**Product**
A mobile laser-welding cart. It puts a work table, a six-axis collaborative arm and the welding equipment on one wheeled unit.

**Who needs it**
- Technical colleges and public transport workshops, which weld small batches in changing places.
- They buy by tender, measure each target at acceptance, and expect their own staff to replace failed parts.

**Targets**
- 200 carts a year.
- At most 1,400 × 950 mm with everything attached and the arm parked; at most 300 kg.
- One person moves it on a smooth floor, with no work on it. It stands firm on an uneven floor.
- Work surface 900 to 1,100 mm high, carrying 1,500 N anywhere. Clamping area at least 350 × 500 mm.
- Arm: 5 kg at the tool face, reach at least 800 mm from the shoulder axis, every joint at least 120°/s, return to a point within 0.1 mm.
- The arm's fixing to the table releases without tools.
- The arm holds its place when power fails, and a trapped person can be freed without mains.

**Must fit**
- Laser source 870 × 395 × 620 mm, 60 kg; wire feeder 552 × 220 × 353 mm, 14 kg.
- Controller 450 × 220 × 265 mm, 15 kg, giving 48 V DC at 42 A; pendant 325 × 225 × 36 mm.
- Welding head 0.84 kg, fed by a 16 mm hose with an optical fibre. Bend radius at least 100 mm at rest and 150 mm where it flexes.
- Clamps for 16 mm holes at 100 mm pitch.
- Tool face to ISO 9409-1-50-4-M6.

**Conditions**
- Indoors, in the buyer's laser-safe booth, with fume, grinding dust and spatter.
- ISO 10218-1; stop category 1 to IEC 60204-1.

**Price and maker**
- Middle of the market: price counts, but so does repair cost.
- We build small robot arms and workshop equipment. Volumes justify only small, simple tools, and cart-sized parts don't fit our deburring drum.

# The design

## What the numbers ask for

The shoulder sees the worst arm load. With 5 kg at the tool face, 930 mm out at worst, the payload gives 5 × 9.81 × 0.93 = 46 N m. The arm's own weight adds an estimated 75 N m, so the shoulder must hold about 120 N m. A sudden brake closure is harsher, and it sizes the couplings, links and base.

On the cart, the worst case is 1,500 N on the middle of an edge.

## The equipment sets the footprint

The feeder and controller stand end to end: 552 + 28 + 450 = 1,030 mm. The laser source lies beside them, and the three take 705 mm across. That leads to a cart of 1,100 × 800 mm. Turning the laser source crosswise fails, because its 870 mm would overhang the cart's 800 mm width. A second trolley for the equipment would mean two units to move and a fibre between them.

Four angle posts join a folded tray to a bolted top frame with two welded cross ribs. The frame's long rails are 50 × 5 mm angle. One of 40 × 5, with 1.91 cm³ of section modulus, would alone see about 205 MPa under 1,500 N, near S235's yield; with 3.05 cm³ it sees 205 × 1.91 / 3.05 = 128 MPa. The pendant hangs low enough to lift out beneath them. The top is 10 mm steel at 1,000 mm. Units stand on 92 mm risers, so the feeder's corner clears a levelling stud. Four swivel casters carry the cart on the move, about 67 kg each on average against 120 kg rated. Four screw feet carry it at work.

The arm stands at one end. The other half has 35 clamping holes, spanning 400 × 600 mm.

## Holding the arm without bolts

| Option | Result |
|---|---|
| Bolts through the table | Strong, but needs tools |
| Three 3,000 N magnets alone | Friction on oiled steel: 9,000 × 0.15 × 0.19 = 257 N m, under the 288 N m of a braking base joint |
| Magnets and two pins | Pins take the twist, magnets only hold down |

I choose the third. The pins are 170 mm apart and take 288 / 0.17 = 1.7 kN each. One enters a hole and the other a short slot, so they don't fight. Against tipping, one magnet at 285 mm from the line through the other two gives 3,000 × 0.285 = 855 N m at its nominal pull, against 288 N m from the shoulder's brake. The real pull on the oiled 10 mm top, and what the arm's thrust at shoulder height adds, are still to be established.

## One joint in two sizes

A planetary gear with one arcminute of play would move the tool 0.26 mm at 893 mm, which misses 0.1 mm. Strain wave gears avoid that play and leave a hollow centre for wires.

| | Base, shoulder, elbow | Three wrist joints |
|---|---|---|
| Motor | 500 W, 1.55 N m | 150 W, 0.48 N m |
| Ratio | 120:1 | 100:1 |
| Speed | 150°/s at 3,000 rpm | 180°/s at 3,000 rpm |
| Rated / peak torque | 140 / 200 N m | 24 / 35 N m |
| Worst static need | about 120 N m | about 10 N m |
| Brake at the output | 2.4 × 120 = 288 N m | 0.5 × 100 = 50 N m |

At 75% efficiency the large motor gives 1.55 × 120 × 0.75 = 140 N m. The large reducer accepts 140 N m on average and 395 N m momentarily, so the brake alone can't overload it. Crossed rollers in the reducer carry the bending.

Each joint has encoders on motor and output. A 19-bit step is 0.011 mm at 893 mm.

## Couplings that open from the side

A joint's output faces the next piece of the arm, so no straight driver reaches the screws. Ten M4 hexagon screws stand out of that piece. Their heads pass keyholes in the output flange, an 11° twist seats them, and an open spanner tightens them through a 4.2 mm side gap. At 5.8 kN each and friction of 0.15 they hold 10 × 5.8 × 0.15 × 43 = 374 N m, above 288. A rubber band closes the gap. The wrist uses ten M3 screws in the same way.

## Links

The upper arm is a 75 × 3 mm aluminium tube bonded and dowelled to turned end fittings. At its bored, drilled end 288 N m gives about 31 MPa. A cast elbow turns the arm into a 60 mm forearm tube. Reach is 394 + 383 + 116 = 893 mm.

## Wires inside, hose outside

Power, ground and a bus lead run through the hollow shafts. They lie straight at each joint's zero and twist between a clip and a grommet, so no terminal sees the twist. The thinner wrist wires need a 10 A fuse at the elbow, which isn't in the model yet.

The welding hose can't follow. It is 16 mm thick, the shaft's sleeve is 10 mm inside, and a 100 mm bend doesn't fit a 110 mm housing. It runs from a mast on the end rail, in an arch of about 210 mm radius, through a sliding guide under the forearm to the head.

## Stopping and freeing

The brakes hang on their own stop line, which opens at once. Motor power follows 0.3 s later, so the drives help to slow the arm while the brakes close, in about 30 ms. A battery key on the controller feeds the stop line again, to lift one brake at a time.

A joint that overran its travel could tear the power wires or the fibre. The travel limits are therefore a safety-rated function of the controller: it reads both encoders, triggers the category 1 stop and shuts off the laser. Near a limit it must also cap the joint's speed, which its specification doesn't ask for so far, so that the stop ends before anything is taut. The hose's limits are known only for one joint moving at a time, and joints moving together could still draw it taut inside them. The limits that are set must be narrow enough for every combination; that is to be tested.

## Materials and processes at 200 carts

| Pieces | Material | Process and what it asks |
|---|---|---|
| Top | S355 | Laser cut, holes reamed; left bare and oiled for magnets and work clip |
| Posts, rails | S235 angle | Sawn and drilled; neighbours keep clear of the root radii |
| Tray, risers, cradle, mast | S235 sheet | Laser cut and folded |
| Joint housings, elbow | A356 | Sand cast, as 200 to 600 a year of each doesn't repay die-casting tools; faces and bores milled |
| Joint caps | ABS | Injection moulded, with 1.5° draft |
| Arm's foot, motor carriers, bearing plates, end fittings | 6061 | Turned, then drilled or milled |
| Output flanges | 7075 | Turned and milled; high pressure under the screw heads |
| Rotor shafts | 42CrMo4 | Turned from tube, seats ground |

Reducers, motors, brakes, encoders, magnets, casters and levelling feet are bought.

## Building and repairing

Each motor is built as a cartridge, slides into its housing from the front and is held by the reducer's screws. Board and output encoder go in from the rear. The equipment is lowered onto the tray before the top goes on. The arm is then built outward from its foot. For repair, the cap comes off with three screws; the leads unplug or unscrew, and once the joint is uncoupled and its reducer is out, the motor cartridge comes out whole. Opening the motor itself means breaking the retaining compound at the rotor bearings.

## Check against the brief

| Target | Verdict |
|---|---|
| 1,400 × 950 mm | Met: about 1,260 × 850 |
| 300 kg | Estimated at 267; to be weighed |
| One person moves it | To be tested; about 79 N at 3% rolling resistance |
| Firm on uneven floor | Met up to about 14 mm, which each foot can be screwed down below the wheels |
| Height, clamping area | Met: 1,000 mm; 400 × 600 mm |
| Equipment, clamps, tool face | Met: the units fit on the tray and in the cradle; 16 H7 holes at 100 mm; ISO hole pattern. Supply not shown: 48 × 42 = 2,016 W, against 1,950 W from all six motors at their rating, before losses; the demand of real moves has to be worked out |
| Repair by the buyer's staff | To be tested |
| 1,500 N anywhere | Met statically. A rib alone sees 137 MPa; an end rail alone sees 1,500 N × 744 mm / 4 / 1,910 mm³ = 146 MPa; a long rail alone sees 128 MPa, and its half of the top's weight adds 327 N × 1,044 mm / 8 / 3,050 mm³ = 14 MPa, against S235's yield of 235 MPa |
| 5 kg | Met statically: about 120 of 140 N m |
| Reach, speed | Met for the bare arm: 893 mm; 150°/s or more. With the hose fitted the elbow stays bent by 49°, which leaves about 805 mm to where the last two axes cross. The tool face, 100 mm on and pointing down and back, is √(805² + 100² − 2 × 805 × 100 × cos 61°) = 760 mm out: missed, see the end |
| 0.1 mm return | To be tested |
| Tool-free release | Met: three levers; the hose clamp on the mast still needs a key |
| Hold and free without mains | Brakes exceed the static load; release to be tested |
| Fibre, 100 mm at rest | Not shown: drawn at about 105 mm as parked, too close to rely on for a real hose. To be measured there and in other poses, once the hose is laid anew |
| Fibre, 150 mm flexing | Missed in the loop at the grip; see the end |
| Dust, ISO 10218-1, stop category | To be tested |
| Price | Not costed; the arm's bought parts and castings must be priced before release |

The hose is the main compromise. A small loop keeps it close to the head, but the controller must then limit every joint's travel: from the parked pose the first wrist joint turns only −10° to 20°. Letting out slack to a 700 mm loop should give ±90° there, at the cost of a looser hose; that is still to be tested.

Long work with 5 kg at full reach also exceeds the reducer's 87 N m rating at 2,000 rpm and will shorten its life. The welding head is far lighter, but the target is 5 kg: the life at the buyer's duty must be calculated, and a larger reducer chosen if it is too short. Joint travel is limited by the controller alone, without hard stops; these must be added if the stopping distances, or a joint pushed by hand with its brake lifted, could strain the wires. The long steel parts need their edges brushed by hand.

## What comes next

The model that follows lacks the elbow's fuse, the speed cap and one larger change, which all hold up its release. The hose has to be laid anew, so that it flexes at 150 mm or more and lets the tool face out to 800 mm. The loop's length and the guide's place have to be worked out; a larger loop may catch on the work.

design.py (build123d, millimetres) builds the pieces and their assembly, and ends with product, the parts list, where each made piece names the folder of its shop programs. Its other words: bodies: what moves as one, the first standing still; joins: how the copies of a body hold; joints: a tree, each at 0 in the pose drawn; stops: copies that meet at the end of a range; couples: gears, screws, belts and cables; cables: drawn only; order: each copy with the way it comes from, and how far; show: about six seconds of the product at work; carries: the load of its use; yearly: how many are made in a year; spec: the ratings, loads, sizes and flows of such a product; drives: what moves each axis; tools: tool points with their payload. Part 1 of 4:

FILE: design.py
"""Laser welding cart with a six-axis collaborative arm on a magnetic base."""

from functools import cache
from math import cos, hypot, pi, radians, sin, tan
from types import SimpleNamespace

from build123d import *


# ---------------------------------------------------------------- cart
CART_L, CART_W, TABLE_Z, TABLE_T, TABLE_PLAY = 1100, 800, 1000, 10, 1
TABLE_CHAMFER = 0.5  # round the top and at the mouths of its holes
EDGE_BREAK = 0.3  # brushed on posts, ribs, tray, cradle, base covers and the table's underside, which are too long for the tumbler
GRID, GRID_HOLE, GRID_X0, GRID_COLUMNS, GRID_ROWS = 100, 16, -450, 5, 7  # holes 16 H7, for welding clamps
POST, POST_T, POST_Z = 50, 5, 90
POST_SCREW_IN, POST_SCREW_Z = 28, (115, 967)
INNER_L, INNER_W = CART_L - 2 * POST_T, CART_W - 2 * POST_T
RAIL, LONG_RAIL, RAIL_T, RAIL_Z = 40, 50, 5, TABLE_Z - TABLE_T  # a long rail bears the table's load without the top's help
POST_ROOT, RAIL_ROOT = 7, 7  # rails, ribs and top keep out of the rolled angles' root radii (EN 10056-1); the angles are drawn sharp
TABLE_SCREW_IN, TABLE_SCREW_X, TABLE_SCREW_Y = 22, (-480, -160, 160, 480), (-150, 150)
RIB_T, RIB_X = 8, (-100, 330)
TRAY_Z, TRAY_T, TRAY_LIP, TRAY_RELIEF = 92, 4, 38, 2
TRAY_TOP = TRAY_Z + TRAY_T
CASTER_AT, CASTER_HOLES, CASTER_PLATE_T, CASTER_TRAIL, WHEEL_D, WHEEL_W = (453, 330), (60, 45), 4, 15, 75, 26
LEVELLER_AT, LEVELLER_D, LEVELLER_H = (524, 350), 40, 121  # the wheels swing past the raised pads
HANDLE_X, HANDLE_Z, HANDLE_L, HANDLE_D, HANDLE_WALL = -620, 1003, 500, 25, 2
BRACKET_T, BRACKET_EYE, BRACKET_BORE, BRACKET_FOOT, BRACKET_SCREW_Z = 20, 18, HANDLE_D + 0.4, (951, 987), (958, 973)
BRACKET_Y = (HANDLE_L - BRACKET_T) / 2
CLIP_Z, CABLE_CLIP_Y = 968, 60  # on the end rail
ARM_CABLE = SimpleNamespace(d=12, clip_w=12, clip_t=1.6, clip_screw=5, clip_reach=9)  # with its P-clip
MAST_Y, MAST_Z, MAST_T, MAST_FOOT, MAST_LEG = 212, (952, 1230), 4, 62, 78  # it stands on the end rail behind the shoulder, and carries the hose past the table's edge and the magnets' levers
MAST_SCREW_Y, MAST_JAW = (22, 50), (53, 1210)
TABLE_EARTH, TRAY_EARTH, LUG_T, LUG_L = (460, 300), (490, -90), 1, 18

# ---------------------------------------------------------------- equipment: x0, x1, y0, y1, top
UNIT_Z = 188
LASER = (-490, 380, -60, 335, 807)
LASER_NOSE_Z, LASER_SLOPE, LASER_SEAM_Z, LASER_LATCH = 651, 30, 666, (-445, 425)
LASER_FACIA, LASER_KNOBS, LASER_STOP, LASER_PLATE_T = (207, 190, 365), ((205, -125), (250, -125)), (165, -55), 2  # on the slope: the facia's middle, length and width
LASER_VENT_Z, LASER_VENT_H, LASER_VENT_PITCH, LASER_VENT_HOLE, LASER_VENT_GRID = 506, 172, 35, 27, (19, 6)  # the honeycomb ends in half cells above and below
FEEDER, FEEDER_NOSE = (-525, 27, -370, -150, 541), (112, 180)
CONTROLLER, CONTROLLER_FRONT = (55, 505, -370, -150, 453), 14
CONTROLLER_HINGE, CONTROLLER_HINGE_X, CONTROLLER_KNOB_RIB = (20, 28, 14), 34, (7, 38, 4)  # the carrying handle folds in two blocks
RELEASE_KEY_AT, RELEASE_KEY = (-260, 380), (28, 10)  # the brake release's key switch, on the controller's open end
RISER_W, RISER_T, RISER_INSET, RISER_FOOT, RISER_SCREW_OUT, RISER_SCREW_IN = 40, 4, 8, 26, 17, 35
FEEDER_RISER_X, CONTROLLER_RISER_X, LASER_RISER_X = (-440, -77), (127, 427), (-380, 280)
HOLDER_X, HOLDER_Z, HOLDER_W, HOLDER_H, HOLDER_DEPTH, HOLDER_T, HOLDER_FLANGE = 120, 700, 232, 156, 80, 2, 24
HOLDER_WING_H, HOLDER_SCREW_Z = 104, (40, 85)
PENDANT_AT, PENDANT_TILT, PENDANT_W, PENDANT_H, PENDANT_T = (60, -405, 659), 26, 325, 225, 36
CRADLE_X, CRADLE_W, CRADLE_T, CRADLE_FLANGE, CRADLE_LIP, CRADLE_SCREW_PITCH = 192, 195, 3, 55, 22, 140
CHEEK_Y, CHEEK_H, CHEEK_PLAY, PENDANT_WAIST = (35, 80), 26, 1, 24
PENDANT_GLAND_AT, PENDANT_GLAND, CHEEK_NOTCH = (265, 70), (13, 14), 20  # the cable leaves the pendant's back

# ---------------------------------------------------------------- magnetic base
BASE_AT = (377, -40)
MAGNET_ANGLES, MAGNET_R, MAGNET_W, MAGNET_H, MAGNET_SPAN = (180, 300, 60), 190, 56, 64, (118, 232)
PLATE_T, PLATE_TOP, PLATE_R, PLATE_SCREW = 20, 62, 152, (135, 14)  # under the covers
COVER_T, COVER_Z, COVER_END, COVER_KNEE, COVER_SCREW_R, COVER_SCREW_Z = 2, 5, 222, 155, (170, 212), 27
LEVER_L, LEVER_Z = 85, 98
# Two pins stand in the table and reach into the base plate: they take J1's torque (288 N m braking, 1.7 kN each), and the magnets only hold down.
BASE_PIN_AT, BASE_PIN_BODY, BASE_PIN_REACH, BASE_PIN_THREAD, BASE_PIN_SLOT, BASE_PIN_WASHER = (50, 85), 30, 11, 20, 1, (24, 2)
ADAPTER_D, ADAPTER_T, ADAPTER_SCREW_R = 210, 18, 88
FOOT_D, FOOT_H, FOOT_RIM, FOOT_SCALLOP, FOOT_TURN = 150, 55, 10, 20, 30
FOOT_PILOT, FOOT_SCREW_R = 90, 65
FOOT_SOCKET_Z, FOOT_SOCKET_SEAT, FOOT_SOCKET_POCKET = 24, 52, 38  # the seat lies wholly inside the cone, and its pocket takes a socket spanner
FOOT_DOWEL = (8, 32)  # two run through the adapter, and clock it and the foot to the base plate

# ---------------------------------------------------------------- arm
UPPER_ARM, FOREARM = 394, 383
POSE = (-7, 3, 109, 9, 90, 0)  # the axes' angles from the arm stretched upright
RANGE = 175

# Keyed plugs that lie on a board: the poles' pitch, and how far from the pins and how high the wires leave
XT60, XT30, MR30, VH = (7.2, 28, 4.2), (5, 22, 2.6), (3.5, 22, 2.6), (3.96, 17, 4)
PLUS_SIDE = {XT60: -1, XT30: 1}

# The two power wires and the bus lead that pass a hollow shaft lie together in a round bundle. power and bus: their places in it, across and up.
# terminals: the poles' pitch, and how far from the screws and how high the wires leave. A P-clip holds the bundle on the board.
BUS_LEAD_D = 1.8
THICK = SimpleNamespace(name="Thick", d=6.5, wire=3.3, power=(1.66, 0.4), bus=2.36, terminals=(11, 4, 5), plus_side=1, clip_w=7, clip_t=0.8, clip_screw=3, clip_reach=4.2)
THIN = SimpleNamespace(**{**vars(THICK), "name": "Thin", "d": 4, "wire": 1.9, "power": (0.96, -0.55), "bus": 1.1, "terminals": (3.5, 4.5, 2.8), "plus_side": -1})
LUG_HOLES = {4: 4.3, 3: 3.2}  # under the thick wires' terminals: M4 for plus, M3 for minus
LEAD_NUT, GROMMET_L, GROMMET_LIP, GROMMET_GRIP = (5.5, 4.2, 1.5), 6, 1, 0.1  # the broaching nut's body, shank and their height

# A joint module: z runs from the coupling face to the cap
LARGE = SimpleNamespace(
    name="Large", radius=55, wall=4.5, length=146, side=78, branch=72, branch_r=53, seam=(112, 138), side_wall=16,  # housing
    screw=4, washer=0.8, circle=43, lip=3, lip_r=49, band_r=51, pilot=36, spigot=7, spigot_wall=4, twist=11, window=11, rib_depth=12.5,  # keyhole coupling
    hub_r=38, hub=10, boss_r=19, flange_screw=5, flange_screws=12, flange_circle=26, flange_screw_l=12,  # output flange
    bore=47, race=35, case=30, gear=48, gear_bore=33.5, cup=32, wave=(33, 36, 44), unit_circle=42, unit_screws=12, unit_screw_l=50, oring=70,  # reducer
    plate=52, collar=56, bulkhead=66, carrier_r=37.5, floor=90.5, back=99.5,  # bearing plate and motor carrier
    stator_r=34.5, gap_r=21, stack=(59.5, 85.5), end_turn=4, lead_notch=16, motor_wire=2,  # motor
    bearing=(25, 37, 7), bearing_z=51, seal=(25, 32, 4), inner_seal=(20, 26, 4), shaft_r=14, shaft_end=11, shaft_bore=8.5, flats=(10.3, 9.7), nut=(27, 4), nut_pitch=1,  # rotor shaft
    brake_r=28, brake=14, brake_circle=24.5, brake_screw=3, brake_screw_l=20,  # brake
    mount_r=31.5, reader_r=23, ring_r=17, tail=(15, 21, 4),  # encoders, and the output shaft's bearing
    tube=(16, 12), sleeve=10, board=131.5, board_r=44, pillar_r=33,  # wire way and drive board
    lead=THICK, clip_r=11, terminal_r=35, lay_l=18,  # the leads through the shaft
    power_plug=XT60, motor_plug=MR30, motor_socket_r=14.5, side_socket=(16, -20), bus_sockets=((-15, 0), (33.5, -13)),  # sockets
    ratio=120, rated=140, peak=200, speed=150)  # N m and degrees a second
ELBOW = SimpleNamespace(**{**vars(LARGE), "radius": 51, "wall": 4, "branch": 70, "branch_r": 49, "lead": THIN})
WRIST = SimpleNamespace(
    name="Wrist", radius=41, wall=4, length=122, side=62, branch=54, branch_r=39.5, seam=(80, 108), side_wall=13,
    screw=3, washer=0.5, circle=34, lip=2.5, lip_r=38.5, band_r=40.5, pilot=28, spigot=6, spigot_wall=3.5, twist=11, window=8.5, rib_depth=10,
    hub_r=30, hub=8, boss_r=14, flange_screw=4, flange_screws=6, flange_circle=19.5, flange_screw_l=10,
    bore=36, race=27, case=23, gear=38, gear_bore=24.5, cup=23, wave=(27, 28, 34), unit_circle=32, unit_screws=8, unit_screw_l=40, oring=52,
    plate=41, collar=44, bulkhead=53, carrier_r=28, floor=67, back=76,
    stator_r=25, gap_r=15, stack=(47, 61), end_turn=4, lead_notch=14, motor_wire=1.3,
    bearing=(17, 26, 5), bearing_z=41, seal=(17, 23, 3), inner_seal=(14, 20, 3), shaft_r=10, shaft_end=7.5, shaft_bore=6, flats=(7.05, 6.8), nut=(19, 3), nut_pitch=0.75,
    brake_r=20, brake=11, brake_circle=17, brake_screw=2.5, brake_screw_l=16,
    mount_r=22.5, reader_r=18.5, ring_r=12.5, tail=(10, 15, 4),
    tube=(11, 8), sleeve=7, board=106, board_r=35, pillar_r=23.5,
    lead=THIN, clip_r=8.5, terminal_r=29, lay_l=15,
    power_plug=XT30, motor_plug=VH, motor_socket_r=11.5, side_socket=(15, -13), bus_sockets=((-14, 0), (3, -15.5)),
    ratio=100, rated=24, peak=35, speed=180)
SIZES = (LARGE, LARGE, ELBOW, WRIST, WRIST, WRIST)
COUPLING_SCREWS, SIDE_RIBS, SIDE_RIB_T, SIDE_RIB_R = 10, 10, 2, 2.2
PILLAR_ANGLES, MOTOR_LEAD_ANGLE, SIGNAL_LEAD_ANGLE = (60, 180, 300), 120, 240
SLIDE_RING_T, RUNNING_GAP, BOARD_T, CAP_PILLAR, PILLAR_STUD, PILLAR_THREAD = 1, 0.3, 1.6, 8, 5, 6
BRAKE_SPIGOT, RING_H, RING_DISC, RING_HUB, READ_GAP, RING_SCREW, TAIL_FLAT, TAIL_TURN = 1.5, 3.5, 1.5, 4, 0.4, (2, 4), 0.4, 210
MOUNT_FOOT, MOUNT_WEB, MOUNT_RIM, MOUNT_SLOT, MOUNT_DOWEL, MOUNT_DOWEL_ANGLE, READER_DOWEL_ANGLE = 2, 5, 3.5, 8, (2, 8), 30, 150
BREAK_THROUGH = 1  # how far the pillars' drill runs past the carrier's floor
READER_SCREW, READER_TURN = (2.5, 5), {"motor": 90, "output": 30}
HEAT_PAD, HEAT_PAD_R = (8, 36, 4), 26.5  # under the large boards' bridge
BOARD_REST, BOARD_REST_ANGLE = (4, 2.2), 258  # a spacer on the encoder mount's rim takes the driver's push on the terminals
CAP_WALL, CAP_DRAFT, CAP_EDGE, CAP_FLOOR = 2.4, 1.5, 4, 2
GASKET_T, GASKET_GAP = 3, 2  # closed-cell foam under the cap's rim
SLIP, SPIGOT_PLAY, BOND, TUBE_BOND, PRESS, SHRINK, BAND_GRIP = 0.015, 0.045, 0.015, 0.075, 0.005, 0.045, 0.75  # on the radius
SHAFT_PRESS, PILOT_PLAY, DOWEL_PLAY = 0.02, 0.04, 0.01  # on the radius; the dowels are h8, set with retaining compound
CAST_STOCK, CAST_FILLET = 1.5, 2

# Every socket is on its board's upper side. The thin leads come up round the rim, each to a plug of its own size.
BOARD_LEADS, BOARD_LEAD_IN = {"thermistor": 81, "brake": 160, "output encoder": 206, "motor encoder": 274}, 9
BOARD_NOTCHES, BOARD_NOTCH_W = {0: 7, MOTOR_LEAD_ANGLE: 4}, 16
TOOL_SOCKETS = {"power": (12, 7.5), "bus": (8, -5), "tool": (-13, -6)}

# A link is a tube bonded on two turned fittings. Its ends are bored, and two dowels at each clock and secure the fitting. Walls, plugs
UPPER_TUBE = SimpleNamespace(size=LARGE, d=75, wall=3, flange_r=49, rim=7, height=24, plug=25, seat=6, screw_l=16)
FORE_TUBE = SimpleNamespace(size=WRIST, d=60, wall=3, flange_r=38.5, rim=21, height=28, plug=22, seat=8, screw_l=16)
TUBE_BORED, TUBE_DOWEL = 0.5, (4, 6)
BEND_X, BEND_Z, BEND_COLLAR, BEND_WALL = 64, 55, 4, 4.5  # the elbow's small face, from J3's coupling face
UPPER_SPAN = UPPER_ARM - LARGE.branch - ELBOW.branch
FORE_SPAN = FOREARM - BEND_X - WRIST.branch

TOOL_L, TOOL_NOSE = 38, 6
TOOL_ROOM, TOOL_SOCKET_Z, TOOL_BOARD_R, TOOL_BOARD_SCREW_R = 20, 13, 26, 22
ISO_OUTSIDE, ISO_CIRCLE, ISO_RECESS, ISO_DOWEL, ISO_THREAD = 63, 25, 31.5, 6, 12  # ISO 9409-1-50-4-M6
TORCH_PLATE_T, TORCH_PLATE_R, TORCH_TAB, TORCH_SCREW = 12, 33, (-52, -30), (-45, 7)
CENTRING_L, CENTRING_BORE, CENTRING_DEPTH, DOWEL_L, DOWEL_DEPTH, TORCH_PLATE_SEAT = 8.5, 24, 3, 12, 5.5, 6
TORCH_TILT = POSE[1] + POSE[2] + POSE[3] - 90
TORCH_ARM_T, TORCH_ARM_FOOT, TORCH_ARM_FLARE, TORCH_ARM_LIP = 28, (-48, -2), 16, 6
TORCH_DOWEL, TORCH_DOWEL_X, TORCH_DOWEL_Y = (4, 10), (-34, -7), 9  # two in the plate's face and two in the saddle's
GRIP_Z, GRIP_D, CLAMP_X, CLAMP_W, CLAMP_H, CLAMP_GAP, CLAMP_SCREW, CLAMP_BOLT_X = -128, 34, (-27, 11), 58, 26, 2, (-2, 22.5), -19
NECK_R, NECK_PLAY = 10.5, 0.03  # the head's neck is square, and lies between two shoulders
BARREL_AT, BARREL_LEAN, BARREL_L, BARREL_W, BARREL_T, NOZZLE_TIP = (-60, -58), 29, 144, 39, 34, 250
HOSE_D, HOSE_CLAMP_AT, HOSE_CLAMP_W, HOSE_CLAMP_R, HOSE_EAR, HOSE_EAR_T, HOSE_SCREW_R = 16, 166, 18, 38, 53, 9, 46
HOSE_HOLDER_T, HOSE_HOLDER_L, HOSE_PLATE, HOSE_JAW_X = 36, 92, (31.5, 37.5), 56
HOSE_CHANNEL, HOSE_SKEW, LINER_D = (HOSE_CLAMP_W + 0.2, 20), 35, 4  # the hose crosses under the forearm askew, so that it needs no sharp bend on either side
JAW_L, JAW_W, JAW_H, JAW_PITCH, JAW_SEAT, JAW_SQUEEZE, JAW_FLARE = 30, 42, 16.5, 26, 8, 0.25, (7, 1.2)  # half a pipe clamp DIN 3015-1, group 2
GUIDE_BORE = 18  # under the forearm the same block has a smooth, wide bore, in which the hose slides

# ---------------------------------------------------------------- standard screws
PITCH = {2: 0.4, 2.5: 0.45, 3: 0.5, 4: 0.7, 5: 0.8, 6: 1, 8: 1.25, 12: 1.75, 20: 1.5}
CLEARANCE = {2.5: 2.9, 3: 3.4, 4: 4.5, 5: 5.5, 6: 6.6, 8: 9, 12: 13}
COUNTERBORE = {3: 6, 4: 7.5, 5: 9.5, 6: 11, 8: 14}
CAP_HEAD = {2.5: (4.5, 2), 3: (5.5, 2.5), 4: (7, 3), 5: (8.5, 4), 6: (10, 5), 8: (13, 6)}  # head, key
BUTTON_HEAD = {2.5: (4.7, 1.4, 1.5), 3: (5.7, 1.65, 2), 4: (7.6, 2.2, 2.5), 5: (9.5, 2.75, 3), 6: (10.5, 3.3, 4), 8: (14, 4.4, 5)}  # head, height, key
HEXAGON = {3: (5.5, 2), 4: (7, 2.8), 12: (18, 10.8)}  # across flats, height: screw heads, and the M12 nut
LOCK_NUT = {5: (8, 4.7, 6.2), 6: (10, 5.2, 7), 8: (13, 6.8, 9.2)}  # across flats, thread, height
COUNTERSINK = 2.24

UP = (Align.CENTER, Align.CENTER, Align.MIN)
DOWN = (Align.CENTER, Align.CENTER, Align.MAX)
CUT = Mode.SUBTRACT


# ================================================================ modelling aids
def polar(r, angle):
    return r * cos(radians(angle)), r * sin(radians(angle))


def ring_of(r, count, start=0):
    return [polar(r, start + k * 360 / count) for k in range(count)]


def corners(x, y):
    return [(-x, -y), (x, -y), (x, y), (-x, y)]


def outline(plane, *points):
    """A polygon; a third number on a point chamfers it, or rounds it if negative."""
    area = sum(a[0] * b[1] - b[0] * a[1] for a, b in zip(points, points[1:] + points[:1]))
    with BuildSketch(plane) as sketch:
        Polygon(*[p[:2] for p in (points if area > 0 else points[::-1])], align=None)
        for u, v, size in [p for p in points if len(p) > 2]:
            corner = sketch.vertices().sort_by_distance((u, v, 0))[0]
            chamfer(corner, size) if size > 0 else fillet(corner, -size)
    return sketch.sketch


def section(*points):
    """Half section (radius, z) of a round piece."""
    return outline(Plane.XZ, *points)


def annulus(r0, r1, z0, z1, edge=0.3):
    return section((r0, z0, edge), (r1, z0, edge), (r1, z1, edge), (r0, z1, edge))


def folded(plane, t, *points):
    """Section of a strip whose middle runs through the points, bent to an inside radius of its thickness."""
    line = [Vector(*p) for p in points]
    normals = [Vector(0, 0, 1).cross(b - a).normalized() for a, b in zip(line, line[1:])]
    left, right = [], []
    for point, before, after in zip(line, normals[:1] + normals, normals + normals[-1:]):
        shift, turn = (before + after) * (t / 2 / (1 + before.dot(after))), before.cross(after).Z
        for edge, way in ((left, 1), (right, -1)):
            corner = point + shift * way
            edge.append((corner.X, corner.Y) + (() if abs(turn) < 1e-6 else (-t if turn * way > 0 else -2 * t,)))
    return outline(plane, *left, *right[::-1])


def break_edges(part, t, size):
    """Chamfers the square edges along the outline of a piece of thickness t; a size of 0 leaves it as cut."""
    def square(edge):
        first, *others = [face.normal_at(edge @ 0.5) for face in part.faces() if edge in face.edges()]
        return any(abs(first.dot(other)) < 0.1 for other in others)

    if size:
        chamfer([edge for edge in part.edges() if abs(edge.length - t) > 0.01 and square(edge) and not edge.is_interior], size)


def facing(origin, normal):
    return Plane(origin=origin, z_dir=normal).location


def drilled(d, depth):
    Cylinder(d / 2, depth, align=DOWN, mode=CUT)


def core_depth(d, depth):
    return depth + 1.5 * PITCH[d] + 0.2


def tapped(d, depth):
    """A blind tapped hole, with the drilled room for the tap's lead."""
    drilled(d, depth)
    drilled(d - PITCH[d], core_depth(d, depth))


def thread(d, start, end, male=False, pitch=None):
    return {"male": male, "d": d, "pitch": pitch or PITCH[d], "from": list(start), "to": list(end)}


def turned(profile):
    with BuildPart() as part:
        revolve(profile, Axis.Z)
    return part.part


# ================================================================ standard parts
def shank(d, length):
    return (d / 2, -length, min(0.12 * d, 0.6)), (0, -length)


def key_socket(z, key, depth):
    with BuildSketch(Plane.XY.offset(z)) as sketch:
        RegularPolygon(key / 2, 6, major_radius=False)
    extrude(sketch.sketch, -depth, mode=CUT)


@cache
def make_cap_screw(d, length):
    head, key = CAP_HEAD[d]
    with BuildPart() as part:
        revolve(section((0, d), (head / 2, d, 0.1 * d), (head / 2, 0), (d / 2, 0), *shank(d, length)), Axis.Z)
        key_socket(d, key, 0.55 * d)
    return part.part


@cache
def make_button_screw(d, length):
    head, height, key = BUTTON_HEAD[d]
    with BuildPart() as part:
        revolve(section((0, height), (0.21 * head, height), (0.45 * head, 0.4 * height), (head / 2, 0.15 * height), (head / 2, 0), (d / 2, 0), *shank(d, length)), Axis.Z)
        key_socket(height, key, 0.6 * height)
    return part.part


@cache
def make_countersunk_screw(d, length):
    head = COUNTERSINK * d
    with BuildPart() as part:
        revolve(section((0, 0), (head / 2, 0), (d / 2, (d - head) / 2), *shank(d, length)), Axis.Z)
        key_socket(0, BUTTON_HEAD[d][2], 0.4 * d)
    return part.part


@cache
def make_set_screw(d, length):
    with BuildPart() as part:
        revolve(section((0, 0), (d / 2, 0), *shank(d, length)), Axis.Z)
        key_socket(0, d / 2, 0.6 * d)
    return part.part


@cache
def make_hexagon_screw(d, length, washer):
    """With a captive washer, which spreads its force over the keyhole's slot."""
    flats, height = HEXAGON[d]
    with BuildPart() as part:
        with BuildSketch(Plane.XY.offset(washer)):
            RegularPolygon(flats / 2, 6, major_radius=False)
        extrude(amount=height)
        revolve(section((0, washer), (d, washer), (d, 0), (d / 2, 0), *shank(d, length - washer)), Axis.Z)
    return part.part


@cache
def make_nut(d):
    flats, height = HEXAGON[d]
    with BuildPart() as part:
        with BuildSketch():
            RegularPolygon(flats / 2, 6, major_radius=False)
            Circle(d / 2, mode=CUT)
        extrude(amount=height)
    return part.part


@cache
def make_lock_nut(d):
    flats, height, whole = LOCK_NUT[d]
    with BuildPart() as part:
        with BuildSketch():
            RegularPolygon(flats / 2, 6, major_radius=False)
            Circle(d / 2, mode=CUT)
        extrude(amount=height)
        revolve(section((d / 2, height), (0.47 * flats, height), (0.4 * flats, whole), (d / 2, whole)), Axis.Z)
    return part.part


def clip_eye(cable):
    """From the screw to the middle of the cable."""
    return 0, cable.d / 2 + cable.clip_reach, cable.d / 2 + cable.clip_t


def make_cable_clip(cable):
    eye, t, tail = clip_eye(cable), cable.clip_t, cable.clip_w / 2
    with BuildPart() as part:
        with BuildSketch(Plane.YZ):
            with Locations(eye[1:]):
                Circle(cable.d / 2 + t)
            with Locations((-tail, 0)):
                Rectangle(eye[1] + tail, t, align=(Align.MIN, Align.MIN))
            with Locations(eye[1:]):
                Circle(cable.d / 2, mode=CUT)
        extrude(amount=cable.clip_w / 2, both=True)
        with Locations((0, 0, t)):
            drilled(CLEARANCE[cable.clip_screw], t)
    return part.part


JAW_SCREWS = [Pos(0, s * JAW_PITCH / 2, JAW_SEAT) for s in (-1, 1)]


def make_hose_jaw(bore):
    """x along the hose, z away from the split. The groove is flared at both ends."""
    r, end, (long, rise) = bore / 2, JAW_L / 2, JAW_FLARE
    with BuildPart() as part:
        Box(JAW_L, JAW_W, JAW_H, align=UP)
        fillet(part.edges().filter_by(Axis.Z), 5)
        revolve(outline(Plane.XZ, (-end, 0), (end, 0), (end, r + rise), (end - long, r, -30), (long - end, r, -30), (-end, r + rise)), Axis.X, mode=CUT)
        with Locations([Pos(0, 0, JAW_H - JAW_SEAT) * place for place in JAW_SCREWS]):
            CounterBoreHole(CLEARANCE[6] / 2, COUNTERBORE[6] / 2, JAW_H - JAW_SEAT, JAW_H)
    return part.part


def make_broaching_nut():
    body, shank_d, high = LEAD_NUT
    return turned(section((1.5, -high), (body / 2, -high, 0.2), (body / 2, 0), (shank_d / 2, 0), (shank_d / 2, high, 0.2), (1.5, high)))


def make_earth_lug():
    with BuildPart() as part:
        with BuildSketch():
            Circle(5)
            Rectangle(LUG_L, 5, align=(Align.MIN, Align.CENTER))
            Circle(2.65, mode=CUT)
        extrude(amount=LUG_T)
        with Locations((LUG_L - 4, 0, 2.5)):
            Cylinder(2.2, 8, rotation=(0, 90, 0))
    return part.part


@cache
def make_pillar(length, stud):
    with BuildPart() as part:
        with BuildSketch():
            RegularPolygon(2.5, 6, major_radius=False, rotation=30)
        extrude(amount=length)
        Cylinder(1.5, stud, align=DOWN)
        with Locations((0, 0, length)):
            drilled(3, PILLAR_THREAD)
    return part.part


@cache
def make_dowel(d, length):
    return turned(section((0, 0), (d / 2 - DOWEL_PLAY, 0, 0.1 * d), (d / 2 - DOWEL_PLAY, length, 0.1 * d), (0, length)))


def make_round_socket(d, stud, body):
    """A screw-in panel socket with its solder cups inside."""
    with BuildPart() as part:
        with BuildSketch():
            RegularPolygon(0.62 * d, 6, major_radius=False)
        extrude(amount=0.25 * d)
        Cylinder(d / 2, body, align=UP)
        Cylinder(d / 2, stud, align=DOWN)
        with Locations((0, 0, body)):
            drilled(0.75 * d, body / 2)
    return part.part


# ================================================================ cart
TABLE_HOLES = [(GRID_X0 + i * GRID, (k - (GRID_ROWS - 1) / 2) * GRID) for i in range(GRID_COLUMNS) for k in range(GRID_ROWS)]
BASE_PINS = [(BASE_PIN_AT[0], s * BASE_PIN_AT[1]) for s in (-1, 1)]
TABLE_PINS = [(BASE_AT[0] + x, BASE_AT[1] + y) for x, y in BASE_PINS]
TABLE_SCREWS = [(x, s * (INNER_W / 2 - TABLE_SCREW_IN)) for s in (-1, 1) for x in TABLE_SCREW_X] + [(s * (INNER_L / 2 - TABLE_SCREW_IN), y) for s in (-1, 1) for y in TABLE_SCREW_Y]
PENDANT = Pos(PENDANT_AT) * Rot(90 - PENDANT_TILT, 0, 0)  # x along its lower edge, y up its back, z out of its screen
CRADLE_TOP = (PENDANT * Pos(0, 0, -CRADLE_T / 2)).position
CRADLE_KNEE_Y = CRADLE_TOP.Y + (RAIL_Z - CRADLE_T / 2 - CRADLE_TOP.Z) * tan(radians(PENDANT_TILT))
CRADLE_SCREWS = [(CRADLE_X + s * CRADLE_SCREW_PITCH / 2, round(CRADLE_KNEE_Y + 0.6 * CRADLE_FLANGE)) for s in (-1, 1)]
CASTER_SCREWS = [(x + u, y + v) for x, y in corners(*CASTER_AT) for u, v in corners(CASTER_HOLES[0] / 2, CASTER_HOLES[1] / 2)]
RISERS = [(x, unit) for unit, xs in ((FEEDER, FEEDER_RISER_X), (CONTROLLER, CONTROLLER_RISER_X), (LASER, LASER_RISER_X)) for x in xs]
RISER_FEET = [(x, y) for x, unit in RISERS for y in (unit[2] + RISER_INSET - RISER_SCREW_OUT, unit[3] - RISER_INSET + RISER_SCREW_OUT)]
RISER_TOPS = [(x, y) for x, unit in RISERS for y in (unit[2] + RISER_INSET + RISER_SCREW_IN, unit[3] - RISER_INSET - RISER_SCREW_IN)]
HOLDER_SCREWS = [(s * (HOLDER_W + HOLDER_FLANGE + 2) / 2, z) for s in (-1, 1) for z in HOLDER_SCREW_Z]


TABLE_EARTH_HOLE = facing(TABLE_EARTH, (0, 0, -1))


def corner_screws(z):
    """Two at each post, on its outer faces."""
    x, y = CART_L / 2, CART_W / 2
    return [place for a, b in corners(1, 1) for place in (facing((a * (x - POST_SCREW_IN), b * y, z), (0, b, 0)), facing((a * x, b * (y - POST_SCREW_IN), z), (a, 0, 0)))]


def table_outline():
    with BuildSketch() as sketch:
        RectangleRounded(INNER_L - TABLE_PLAY, INNER_W - TABLE_PLAY, POST_ROOT + 1)
    return sketch.sketch


def make_table_top():
    """Bare and oiled, so that the magnets and the work clip sit on steel."""
    with BuildPart() as part:
        extrude(table_outline(), TABLE_T)
        with Locations([(x, y, TABLE_T) for x, y in TABLE_HOLES + TABLE_PINS]):
            drilled(GRID_HOLE, TABLE_T)
        chamfer(part.faces().sort_by(Axis.Z)[-1].edges(), TABLE_CHAMFER)
        chamfer(part.faces().sort_by(Axis.Z)[0].edges(), EDGE_BREAK)
        with Locations([(x, y, TABLE_T) for x, y in TABLE_SCREWS + CRADLE_SCREWS]):
            CounterSinkHole(CLEARANCE[8] / 2, COUNTERSINK * 4, TABLE_T, 90)
        with Locations(TABLE_EARTH_HOLE):
            tapped(5, 6)
    return part.part


def angle_section(plane, leg, t):
    return outline(plane, (0, 0), (leg, 0), (leg, t), (t, t), (t, leg), (0, leg))


POST_HOLES = [(at, way) for z in POST_SCREW_Z for at, way in (((POST_SCREW_IN, 0, z - POST_Z), (0, -1, 0)), ((0, POST_SCREW_IN, z - POST_Z), (-1, 0, 0)))]


def make_post():
    with BuildPart() as part:
        extrude(angle_section(Plane.XY, POST, POST_T), TABLE_Z - POST_Z)
        break_edges(part, POST_T, EDGE_BREAK)
        with Locations([facing(*hole) for hole in POST_HOLES]):
            drilled(CLEARANCE[8], POST_T)
    return part.part


def rail_holes(length, handle=False):
    """Place, outward direction and diameter; the clip's hole is tapped. The rail's top flange lies along +y, its web along +z."""
    web = [((s * (length / 2 + POST_T - POST_SCREW_IN), 0, RAIL_Z - POST_SCREW_Z[1]), (0, -1, 0), CLEARANCE[8]) for s in (-1, 1)]
    top = [((x, TABLE_SCREW_IN, 0), (0, 0, -1), CLEARANCE[8]) for x in (TABLE_SCREW_X if length == INNER_L else TABLE_SCREW_Y)]
    fittings = [(CABLE_CLIP_Y, ARM_CABLE.clip_screw), *[(MAST_Y + y, CLEARANCE[6]) for y in MAST_SCREW_Y]]
    end = [((-y, 0, RAIL_Z - CLIP_Z), (0, -1, 0), d) for y, d in fittings if length == INNER_W and not handle]
    return web + top + end + [((s * BRACKET_Y, 0, RAIL_Z - z), (0, -1, 0), CLEARANCE[6]) for s in (-1, 1) for z in BRACKET_SCREW_Z if handle]


def make_rail(length, handle=False):
    tip, leg = length / 2 - POST_ROOT, LONG_RAIL if length == INNER_L else RAIL
    with BuildPart() as part:
        extrude(angle_section(Plane.YZ, leg, RAIL_T), tip, both=True)
        extrude(outline(Plane.XY, (-tip, 0), (tip, 0), (tip - leg, leg), (leg - tip, leg)), leg, mode=Mode.INTERSECT)
        for at, way, d in rail_holes(length, handle):
            with Locations(facing(at, way)):
                drilled(d, RAIL_T)
    return part.part


def make_rib(edge=EDGE_BREAK):
    end, step = INNER_W / 2 - RAIL_T, INNER_W / 2 - LONG_RAIL - 1
    with BuildPart() as part:
        extrude(outline(Plane.XY, (-end, -RAIL), (end, -RAIL), (end, -RAIL_T, RAIL_ROOT), (step, -RAIL_T), (step, 0), (-step, 0), (-step, -RAIL_T), (-end, -RAIL_T, RAIL_ROOT)), RIB_T)
        break_edges(part, RIB_T, edge)
    return part.part


def make_tray(edge=EDGE_BREAK):
    t = TRAY_T
    with BuildPart() as part:
        for plane, span, width in ((Plane.XZ, INNER_L, INNER_W), (Plane.YZ, INNER_W, INNER_L)):
            side = (span - t) / 2
            extrude(folded(plane, t, (-side, TRAY_LIP), (-side, t / 2), (side, t / 2), (side, TRAY_LIP)), width / 2 - 2 * t - TRAY_RELIEF, both=True)
        break_edges(part, t, edge)
        with Locations(corner_screws(POST_SCREW_Z[0] - TRAY_Z)):
            drilled(CLEARANCE[8], POST_T + t)
        with Locations([(x, y, t) for x, y in corners(*LEVELLER_AT)]):
            drilled(CLEARANCE[12], t)
        with Locations([(x, y, t) for x, y in CASTER_SCREWS + RISER_FEET]):
            drilled(CLEARANCE[6], t)
        with Locations((*TRAY_EARTH, t)):
            drilled(CLEARANCE[5], t)
    return part.part


def make_riser(unit):
    t, leg, high = RISER_T, (unit[3] - unit[2]) / 2 - RISER_INSET, UNIT_Z - TRAY_TOP
    half = [(leg - t / 2, high - t / 2), (leg - t / 2, t / 2), (leg + RISER_FOOT, t / 2)]
    with BuildPart() as part:
        extrude(folded(Plane.YZ, t, *[(-y, z) for y, z in half[::-1]], *half), RISER_W / 2, both=True)
        with Locations([(0, s * y, z) for s in (-1, 1) for y, z in ((leg + RISER_SCREW_OUT, t), (leg - RISER_SCREW_IN, high))]):
            drilled(CLEARANCE[6], t)
    return part.part


MAST_SCREWS = [facing((MAST_T, y, CLIP_Z - MAST_Z[0]), (1, 0, 0)) for y in MAST_SCREW_Y]
MAST_JAW_AT = Plane(origin=(MAST_JAW[0], -JAW_H, MAST_JAW[1] - MAST_Z[0]), x_dir=(0, 0, -1), z_dir=(0, -1, 0)).location


def jaw_holes(jaw):
    """On the face that a pair of jaws stands on."""
    return [jaw * Pos(0, 0, -JAW_SEAT - JAW_H) * place for place in JAW_SCREWS]


def make_hose_mast():
    """An angle: its foot lies on the rail, and its leg stands out from the cart."""
    t = MAST_T
    with BuildPart() as part:
        extrude(folded(Plane.XY, t, (t / 2, MAST_FOOT), (t / 2, t / 2), (MAST_LEG, t / 2)), MAST_Z[1] - MAST_Z[0])
        fillet(part.edges().filter_by(lambda edge: abs(edge.length - t) < 0.01 and max(edge.center().X, edge.center().Y) > MAST_FOOT - 1), 10)
        with Locations(MAST_SCREWS + jaw_holes(MAST_JAW_AT)):
            drilled(CLEARANCE[6], t)
    return part.part


CRADLE = Pos(CRADLE_X, 0, RAIL_Z)


def make_pendant_cradle(edge=EDGE_BREAK):
    """The hook carries the pendant, and a cheek on each side keeps it from sliding out. Its cable drops into a notch in the cheeks' strip."""
    t, seat = CRADLE_T, 1.5 * CRADLE_T
    left, right = -CHEEK_PLAY - t / 2, PENDANT_W - PENDANT_WAIST + CHEEK_PLAY + t / 2
    across = Plane(CRADLE.inverse() * PENDANT * Plane.XZ.offset(-CHEEK_Y[1]).location)
    hook = [(PENDANT * Pos(0, y, z)).position for y, z in ((-t / 2, -t / 2), (-t / 2, PENDANT_T + seat), (CRADLE_LIP, PENDANT_T + seat))]
    with BuildPart() as part:
        extrude(folded(Plane.YZ, t, (CRADLE_KNEE_Y + CRADLE_FLANGE, -t / 2), (CRADLE_KNEE_Y, -t / 2), *[(p.Y, p.Z - RAIL_Z) for p in hook]), CRADLE_W / 2, both=True)
        extrude(folded(across, t, (left, CHEEK_H), (left, -t / 2), (right, -t / 2), (right, CHEEK_H)), CHEEK_Y[1] - CHEEK_Y[0])
        fillet(part.edges().filter_by(lambda corner: abs(corner.length - t) < 0.01), 8)
        with BuildSketch(CRADLE.inverse() * PENDANT), Locations((PENDANT_GLAND_AT[0], CHEEK_Y[1])):
            SlotCenterToCenter(2 * (CHEEK_Y[1] - PENDANT_GLAND_AT[1]), CHEEK_NOTCH, rotation=90)
        extrude(amount=-t, mode=CUT)
        break_edges(part, t, edge)
        with Locations([(x - CRADLE_X, y, 0) for x, y in CRADLE_SCREWS]):
            drilled(CLEARANCE[8], t)
    return part.part


def make_side_holder():
    """A hanger for the coiled leads: a slotted face plate on two wings."""
    t, side = HOLDER_T, (HOLDER_W - HOLDER_T) / 2
    half = [(side, t / 2 - HOLDER_DEPTH), (side, -t / 2), (side + HOLDER_FLANGE + t, -t / 2)]
    face = Plane.XZ.offset(HOLDER_DEPTH - t)
    with BuildPart() as part:
        extrude(folded(Plane.XY, t, *[(-x, y) for x, y in half[::-1]], *half), HOLDER_WING_H)
        crown = HOLDER_W / 2 - 2 * t - 1
        extrude(outline(face, (-crown, HOLDER_WING_H), (crown, HOLDER_WING_H), (crown, HOLDER_H, -32), (-crown, HOLDER_H, -32)), t)
        with BuildSketch(face):
            with Locations((0, -165)):
                Circle(192)
                with PolarLocations(238, 7, 90 - 20, 40, endpoint=True):
                    SlotOverall(62, 6)
            with Locations((0, HOLDER_H - 30)), GridLocations(28, 1, 3, 1):
                Circle(6)
            with Locations((0, 24)), GridLocations(200, 1, 2, 1):
                Circle(4)
        extrude(amount=t, mode=CUT)
        with Locations([facing((x, -t, z), (0, -1, 0)) for x, z in HOLDER_SCREWS]):
            drilled(CLEARANCE[6], t)
    return part.part


BRACKET_EYE_AT = (HANDLE_X + INNER_L / 2, HANDLE_Z - BRACKET_FOOT[0])


def bracket_outline():
    (x, y), high, eye = BRACKET_EYE_AT, BRACKET_FOOT[1] - BRACKET_FOOT[0], BRACKET_EYE
    return outline(Plane.XY, (0, 0), (0, high), (x + 2.3 * eye, high, -14), (x + 0.5 * eye, y + eye, -eye), (x - eye, y + eye, -eye + 2), (x - eye, y - 0.6 * eye, -eye), (x + 1.1 * eye, 0, -24))


def make_handle_bracket():
    x, y = BRACKET_EYE_AT
    with BuildPart() as part:
        extrude(bracket_outline(), BRACKET_T)
        with Locations((x, y, BRACKET_T)):
            drilled(BRACKET_BORE, BRACKET_T)
        with Locations([facing((0, z - BRACKET_FOOT[0], BRACKET_T / 2), (1, 0, 0)) for z in BRACKET_SCREW_Z]):
            tapped(6, 13)
        with Locations(facing((x - BRACKET_EYE, y - 1, BRACKET_T / 2), (-1, 0, 0))):
            drilled(5, BRACKET_EYE)
    return part.part


def make_tube(d, wall, length):
    with BuildPart() as part:
        with BuildSketch():
            Circle(d / 2)
            Circle(d / 2 - wall, mode=CUT)
        extrude(amount=length)
    return part.part


def make_tube_plug():
    r, rib = HANDLE_D / 2, HANDLE_D / 2 - HANDLE_WALL + 0.3
    ribs = [corner for z in (-2, -5, -8) for corner in ((rib - 1.5, z), (rib, z), (rib, z - 1), (rib - 1.5, z - 2))]
    return turned(section((0, 3), (r, 3, -2), (r, 0), (rib - 1.5, 0), *ribs, (0, -10)))


def make_caster_plate():
    with BuildPart() as part:
        with BuildSketch(Plane.XY.offset(TRAY_Z)):
            RectangleRounded(CASTER_HOLES[0] + 15, CASTER_HOLES[1] + 15, 6)
            with GridLocations(*CASTER_HOLES, 2, 2):
                Circle(CLEARANCE[6] / 2, mode=CUT)
        extrude(amount=-CASTER_PLATE_T)
        top = TRAY_Z - CASTER_PLATE_T
        revolve(section((0, top), (22, top), (22, top - 3), (8, top - 3), (8, top - 7.1), (12, top - 7.1), (12, top - 9), (0, top - 9)), Axis.Z)
    return part.part


def make_caster_fork():
    top, axle = TRAY_Z - CASTER_PLATE_T - 3.05, WHEEL_D / 2
    with BuildPart() as part:
        revolve(annulus(8.05, 25, top - 4, top), Axis.Z)
        for y in (WHEEL_W / 2 + 3, -WHEEL_W / 2 - 0.1):
            extrude(outline(Plane.XZ.offset(-y), (-19, top - 4), (19, top - 4), (CASTER_TRAIL + 13, axle - 12, -11), (CASTER_TRAIL - 7, axle - 12, -11)), 2.9)
        with Locations((CASTER_TRAIL, 0, axle)):
            Cylinder(4, WHEEL_W + 12, rotation=(90, 0, 0))
    return part.part


def make_caster_wheel():
    r, w = WHEEL_D / 2, WHEEL_W / 2
    return turned(section((4.03, -w), (9, -w), (11, 4 - w), (r - 12, 4 - w), (r - 10, -w), (r, -w, -5), (r, w, -5), (r - 10, w), (r - 12, w - 4), (11, w - 4), (9, w), (4.03, w)))


def make_levelling_foot():
    with BuildPart() as part:
        revolve(section((0, 0), (LEVELLER_D / 2, 0), (LEVELLER_D / 2, 4), (9, 12), (6, 12), (6, LEVELLER_H, 1), (0, LEVELLER_H)), Axis.Z)
        with BuildSketch(Plane.XY.offset(12)):
            RegularPolygon(7, 6, major_radius=False)
        extrude(amount=9)
    return part.part


# ================================================================ bought equipment, drawn where it stands
def unit_screws(unit):
    return [at for k, at in enumerate(RISER_TOPS) if RISERS[k // 2][1] is unit]


def unit_feet(unit):
    with Locations([facing((x, y, UNIT_Z), (0, 0, -1)) for x, y in unit_screws(unit)]):
        drilled(6, 12)


def sunk_screw_head(d):
    """A bought unit's own screw, flush in its counterbore."""
    drilled(d + 1, 1.5)
    Cylinder(d / 2, 2, align=DOWN)
    drilled(d / 2, 1)


def side_plane(y):
    """x to the right, z up; it extrudes toward -y."""
    return Plane.XZ.offset(-y)


def laser_outline(y):
    x0, x1, _, _, top = LASER
    return outline(side_plane(y), (x0, UNIT_Z), (x1, UNIT_Z), (x1, top, -10), (x0 + (top - LASER_NOSE_Z) / tan(radians(LASER_SLOPE)), top, -20), (x0, LASER_NOSE_Z))


LASER_PANEL = Pos(LASER[0], (LASER[2] + LASER[3]) / 2, LASER_NOSE_Z) * Rot(0, -LASER_SLOPE, 0)  # x up the slope


def make_laser_case():
    _, _, y0, y1, _ = LASER
    with BuildPart() as part:
        extrude(laser_outline(y1), y1 - y0)
        split(bisect_by=Plane.XY.offset(LASER_SEAM_Z), keep=Keep.BOTTOM)
        for y in (y0 + 6, y1):
            with BuildSketch(side_plane(y)):
                with Locations((0, LASER_VENT_Z - LASER_VENT_PITCH / 4)), HexLocations(LASER_VENT_PITCH / 2, *LASER_VENT_GRID):
                    RegularPolygon(LASER_VENT_HOLE / 2, 6, major_radius=False)
                with Locations((0, LASER_VENT_Z)):
                    Rectangle(LASER[1] - LASER[0], LASER_VENT_H, mode=Mode.INTERSECT)
            extrude(amount=6, mode=CUT)
        unit_feet(LASER)
    return part.part


def make_laser_hood():
    _, _, y0, y1, _ = LASER
    with BuildPart() as part:
        extrude(laser_outline(y1), y1 - y0)
        split(bisect_by=Plane.XY.offset(LASER_SEAM_Z), keep=Keep.TOP)
        for y in (y0 + 4, y1):
            with BuildSketch(side_plane(y)):
                with Locations((-72, 736)), GridLocations(1, 29, 1, 3):
                    SlotOverall(36, 7)
            extrude(amount=4, mode=CUT)
        middle, length, width = LASER_FACIA
        with BuildSketch(LASER_PANEL), Locations((middle, 0)):  # the seam round the facia
            RectangleRounded(length, width, 6)
            RectangleRounded(length - 6, width - 6, 3, mode=CUT)
        extrude(amount=-2, mode=CUT)
        with Locations([facing((HOLDER_X + x, y0, HOLDER_Z + z), (0, -1, 0)) for x, z in HOLDER_SCREWS]):
            drilled(6, 12)
    return part.part


def make_laser_screen():
    with BuildPart() as part:
        with BuildSketch():
            with Locations((215, 72)):
                RectangleRounded(150, 200, 8)
        extrude(amount=8)
        with Locations(LASER_KNOBS):
            Cylinder(16, 20, align=UP)
        with BuildSketch():
            with Locations((210, -85)):
                RectangleRounded(130, 130, 8)
        extrude(amount=LASER_PLATE_T)
    return part.part


def make_laser_handle():
    with BuildPart() as part:
        with BuildSketch(Plane.XY.offset(36)):
            with Locations((-36, 0)):
                RectangleRounded(92, 140, 18)
            with Locations((-20, 0)):
                RectangleRounded(80, 96, 8, mode=CUT)
        extrude(amount=-26)
        split(bisect_by=Plane(origin=(0, 0, 36), z_dir=(-sin(radians(LASER_SLOPE)), 0, cos(radians(LASER_SLOPE)))), keep=Keep.TOP)
        with Locations([facing((x, s * 70, 29), (0, s, 0)) for s in (-1, 1) for x in (-46, -34)]):
            sunk_screw_head(7)
    return part.part


def make_laser_latch():
    with BuildPart() as part:
        with BuildSketch():
            RectangleRounded(30, 30, 3)
        extrude(amount=6)
        chamfer(part.faces().sort_by(Axis.Z)[-1].edges(), 1.5)
    return part.part

def make_wire_feeder():
    x0, x1, y0, y1, top = FEEDER
    with BuildPart() as part:
        extrude(outline(side_plane(y1), (x0, UNIT_Z, -3), (x1, UNIT_Z, -3), (x1, top, -3), (x0 + FEEDER_NOSE[0], top, -3), (x0, top - FEEDER_NOSE[1], -3)), y1 - y0)
        unit_feet(FEEDER)
    return part.part


def controller_outline(y):
    x0, x1, _, _, top = CONTROLLER
    return outline(side_plane(y), (x0, UNIT_Z, -32), (x1, UNIT_Z, -32), (x1, top, -32), (x0, top, -32))


def make_controller_case():
    x0, x1, y0, y1, top = CONTROLLER
    with BuildPart() as part:
        extrude(controller_outline(y1), y1 - y0 - CONTROLLER_FRONT)
        x = (x0 + x1) / 2
        extrude(outline(side_plane((y0 + y1) / 2 + 14), (x - 58, top), (x - 58, top + 48, -9), (x + 58, top + 48, -9), (x + 58, top), (x + 44, top), (x + 44, top + 34, -5), (x - 44, top + 34, -5), (x - 44, top)), 22)
        with Locations([(x + side * CONTROLLER_HINGE_X, (y0 + y1) / 2 + 3, top) for side in (-1, 1)]):
            Box(*CONTROLLER_HINGE, align=UP)
        with Locations(facing((x1, *RELEASE_KEY_AT), (1, 0, 0))):
            Cylinder(RELEASE_KEY[0] / 2, RELEASE_KEY[1], align=UP)
        unit_feet(CONTROLLER)
    return part.part


def make_controller_front():
    x0, x1, y0, _, top = CONTROLLER
    lamps, knob = (x0 + 50, top - 134), (x0 + 341, top - 147)
    with BuildPart() as part:
        extrude(controller_outline(y0 + CONTROLLER_FRONT), CONTROLLER_FRONT)
        fillet(part.faces().sort_by(Axis.Y)[0].edges(), 5)
        with BuildSketch(side_plane(y0)):
            with Locations((x0 + 277, top - 143)):
                RectangleRounded(220, 104, 6)
                RectangleRounded(214, 98, 3, mode=CUT)
            with Locations(lamps):
                SlotOverall(88, 28, rotation=90)
            with Locations(((x0 + x1) / 2, top - 70)):
                Rectangle(x1 - x0, 4)
        extrude(amount=-6, mode=CUT)
        with BuildSketch(side_plane(y0 + 6)), Locations(lamps), GridLocations(1, 28, 1, 3):
            Circle(8)
        extrude(amount=3)
        with Locations(facing((knob[0], y0, knob[1]), (0, -1, 0))):
            Cone(24, 21, 8, align=UP)
        with BuildSketch(side_plane(y0 - 8)), Locations(knob):
            SlotOverall(CONTROLLER_KNOB_RIB[1], CONTROLLER_KNOB_RIB[0], rotation=90)
        extrude(amount=CONTROLLER_KNOB_RIB[2])
    return part.part


def pendant_outline(z):
    w, h = PENDANT_W, PENDANT_H
    return outline(Plane.XY.offset(z), (0, 0, -14), (w - PENDANT_WAIST, 0, -14), (w - PENDANT_WAIST, 95, -20), (w, 118, -20), (w, h, -14), (0, h, -14))


PENDANT_SCREEN, PENDANT_STOP, PENDANT_POWER = (140, 110, 250, 178), (298, 148), (303, 196)


def make_pendant_shell():
    with BuildPart() as part:
        extrude(pendant_outline(0), PENDANT_T - 6)
        fillet(part.faces().sort_by(Axis.Z)[0].edges(), 6)
        with Locations(PENDANT_GLAND_AT):
            Cylinder(PENDANT_GLAND[0] / 2, PENDANT_GLAND[1], align=DOWN)
    return part.part


def make_pendant_bezel():
    x, y, w, h = PENDANT_SCREEN
    with BuildPart() as part:
        extrude(pendant_outline(PENDANT_T - 6), 6)
        chamfer(part.faces().sort_by(Axis.Z)[-1].edges(), 2)
        with Locations((x, y, PENDANT_T)):
            Box(w, h, 2, align=DOWN, mode=CUT)
    return part.part


def make_pendant_screen():
    with BuildPart() as part:
        Box(*PENDANT_SCREEN[2:], 1.5, align=UP)
    return part.part


def make_stop_button():
    return turned(section((0, 0), (13, 0), (13, 12), (17, 12), (17, 24, -7), (0, 24)))


def make_pendant_key(d):
    return turned(section((0, 0), (d / 2, 0), (d / 2, 3, -1.5), (0, 3)))


# ================================================================ magnetic base: z from the table
def on_arms(points):
    """Points of the arm along +x, repeated on all three."""
    return [(x * cos(a) - y * sin(a), x * sin(a) + y * cos(a), *rest) for a in map(radians, sorted(MAGNET_ANGLES)) for x, y, *rest in points]


PLATE_SCREWS = [(PLATE_SCREW[0], s * PLATE_SCREW[1]) for s in (-1, 1)]
ADAPTER_SCREWS = ring_of(ADAPTER_SCREW_R, 6, 30)
FOOT_SCREWS = ring_of(FOOT_SCREW_R, 4, 45)
FOOT_DOWELS, ADAPTER_DOWELS = ring_of(FOOT_SCREW_R, 2, 90), ring_of(FOOT_SCREW_R, 2, 90 + FOOT_TURN)
FOOT_DOWEL_IN = (FOOT_DOWEL[1] - ADAPTER_T) / 2


def plate_outline():
    return outline(Plane.XY, *on_arms([(PLATE_R, 0.5 - MAGNET_W / 2, -3), (PLATE_R, MAGNET_W / 2 - 0.5, -3)]))


def make_base_plate():
    with BuildPart() as part:
        extrude(plate_outline(), -PLATE_T)
        with Locations(on_arms(PLATE_SCREWS)):
            CounterBoreHole(CLEARANCE[8] / 2, COUNTERBORE[8] / 2, 8.5, PLATE_T)
        with Locations(ADAPTER_SCREWS):
            drilled(8, PLATE_T)
        with Locations(ADAPTER_DOWELS):
            drilled(FOOT_DOWEL[0], FOOT_DOWEL_IN)
        with BuildSketch(Plane.XY.offset(-PLATE_T)):  # a hole and a short slot, so that the pins don't fight
            with Locations(BASE_PINS[0]):
                Circle(GRID_HOLE / 2)
            with Locations(BASE_PINS[1]):
                SlotCenterToCenter(BASE_PIN_SLOT, GRID_HOLE, rotation=90)
        extrude(amount=BASE_PIN_REACH + 1, mode=CUT)
    return part.part


BASE_PIN_Z = (1 - TABLE_T, 0, PLATE_TOP - PLATE_T - 1, PLATE_TOP - PLATE_T + BASE_PIN_REACH)


def base_pin_section(stock=0):
    """stock: what the lathe leaves on the ground ends."""
    (z0, z1, z2, z3), end, body = BASE_PIN_Z, GRID_HOLE / 2 - DOWEL_PLAY + stock, BASE_PIN_BODY / 2
    return section((0, z0), (end, z0, 0.8), (end, z1), (body, z1, 0.5), (body, z2, 0.5), (end, z2), (end, z3, 1.5), (0, z3))


BASE_PIN_HOLE = facing((0, 0, BASE_PIN_Z[0]), (0, 0, -1))


def make_base_pin():
    with BuildPart() as part:
        revolve(base_pin_section(), Axis.Z)
        with Locations(BASE_PIN_HOLE):
            tapped(8, BASE_PIN_THREAD)
    return part.part


def make_base_pin_washer():
    return turned(annulus(4.2, BASE_PIN_WASHER[0] / 2, 0, BASE_PIN_WASHER[1], 0.2))


def cover_screws():
    """On the two flats of the cover between the arms at -60 and 60 degrees."""
    return [Rot(0, 0, s * 60) * facing((r, -s * (MAGNET_W / 2 + COVER_T), COVER_SCREW_Z), (0, -s, 0)) for s in (-1, 1) for r in COVER_SCREW_R]


def make_base_cover(edge=EDGE_BREAK):
    half = [(Rot(0, 0, 60) * Pos(r, -(MAGNET_W + COVER_T) / 2)).position for r in (COVER_KNEE, COVER_END)]
    with BuildPart() as part:
        extrude(folded(Plane.XY.offset(COVER_Z), COVER_T, *[(p.X, -p.Y) for p in half[::-1]], *[(p.X, p.Y) for p in half]), PLATE_TOP - COVER_Z)
        break_edges(part, COVER_T, edge)
        with Locations(cover_screws()):
            drilled(CLEARANCE[4], COVER_T)
    return part.part


LEVER_PIN_R = 12


def make_magnet_body():
    (r0, r1), w, ledge = MAGNET_SPAN, MAGNET_W / 2, PLATE_TOP - PLATE_T
    with BuildPart() as part:
        extrude(outline(Plane.XY, (r0, -w), (r1, -w, -9), (r1, w, -9), (r0, w)), MAGNET_H)
        with Locations((r0, 0, ledge)):
            Box(2 * (PLATE_R + 0.5 - r0), MAGNET_W, MAGNET_H, align=UP, mode=CUT)
        with Locations([(x, y, ledge) for x, y in PLATE_SCREWS]):
            drilled(8, 16)
        with Locations([facing((r, s * w, COVER_SCREW_Z), (0, s, 0)) for s in (-1, 1) for r in COVER_SCREW_R]):
            drilled(4, 7.5)
        with Locations((MAGNET_R, 0, MAGNET_H)):
            drilled(12.06, 10)
        with Locations((MAGNET_R, 0, MAGNET_H - 10)):
            drilled(36.2, 44)
        with BuildSketch(Plane.XY.offset(MAGNET_H)):  # the limit groove: half a turn
            with BuildLine(mode=Mode.PRIVATE) as groove:
                CenterArc((MAGNET_R, 0), LEVER_PIN_R, -90, 180)
            SlotArc(groove.edge(), 4.1)
        extrude(amount=-4, mode=CUT)
    return part.part


def make_magnet_lever():
    """The turning magnet with its stem and lever, switched on."""
    top = MAGNET_H
    with BuildPart() as part:
        revolve(section((0, top - 53.9), (18, top - 53.9), (18, top - 10.05), (6, top - 10.05), (6, top + 0.05), (15, top + 0.05), (15, top + 2), (7, top + 2), (7, LEVER_Z + 7, -3), (0, LEVER_Z + 7)), Axis.Z)
        with Locations((0, LEVER_PIN_R, top + 1)):
            Cylinder(2, 4.5, align=DOWN)
        extrude(outline(Plane.YZ, (-12, LEVER_Z - 6, -4), (LEVER_L, LEVER_Z - 6, -5), (LEVER_L, LEVER_Z + 6, -5), (-12, LEVER_Z + 6, -4)), 8, both=True)
    return part.part


def adapter_section():
    r, pilot = ADAPTER_D / 2, FOOT_PILOT / 2 - SPIGOT_PLAY
    return section((20, 0, 0.5), (r, 0, 0.5), (r, ADAPTER_T, 2), (pilot, ADAPTER_T), (pilot, ADAPTER_T + 3, 0.6), (20, ADAPTER_T + 3, 0.5))


ADAPTER_TAPS = ring_of(FOOT_SCREW_R, 4, 45 + FOOT_TURN)
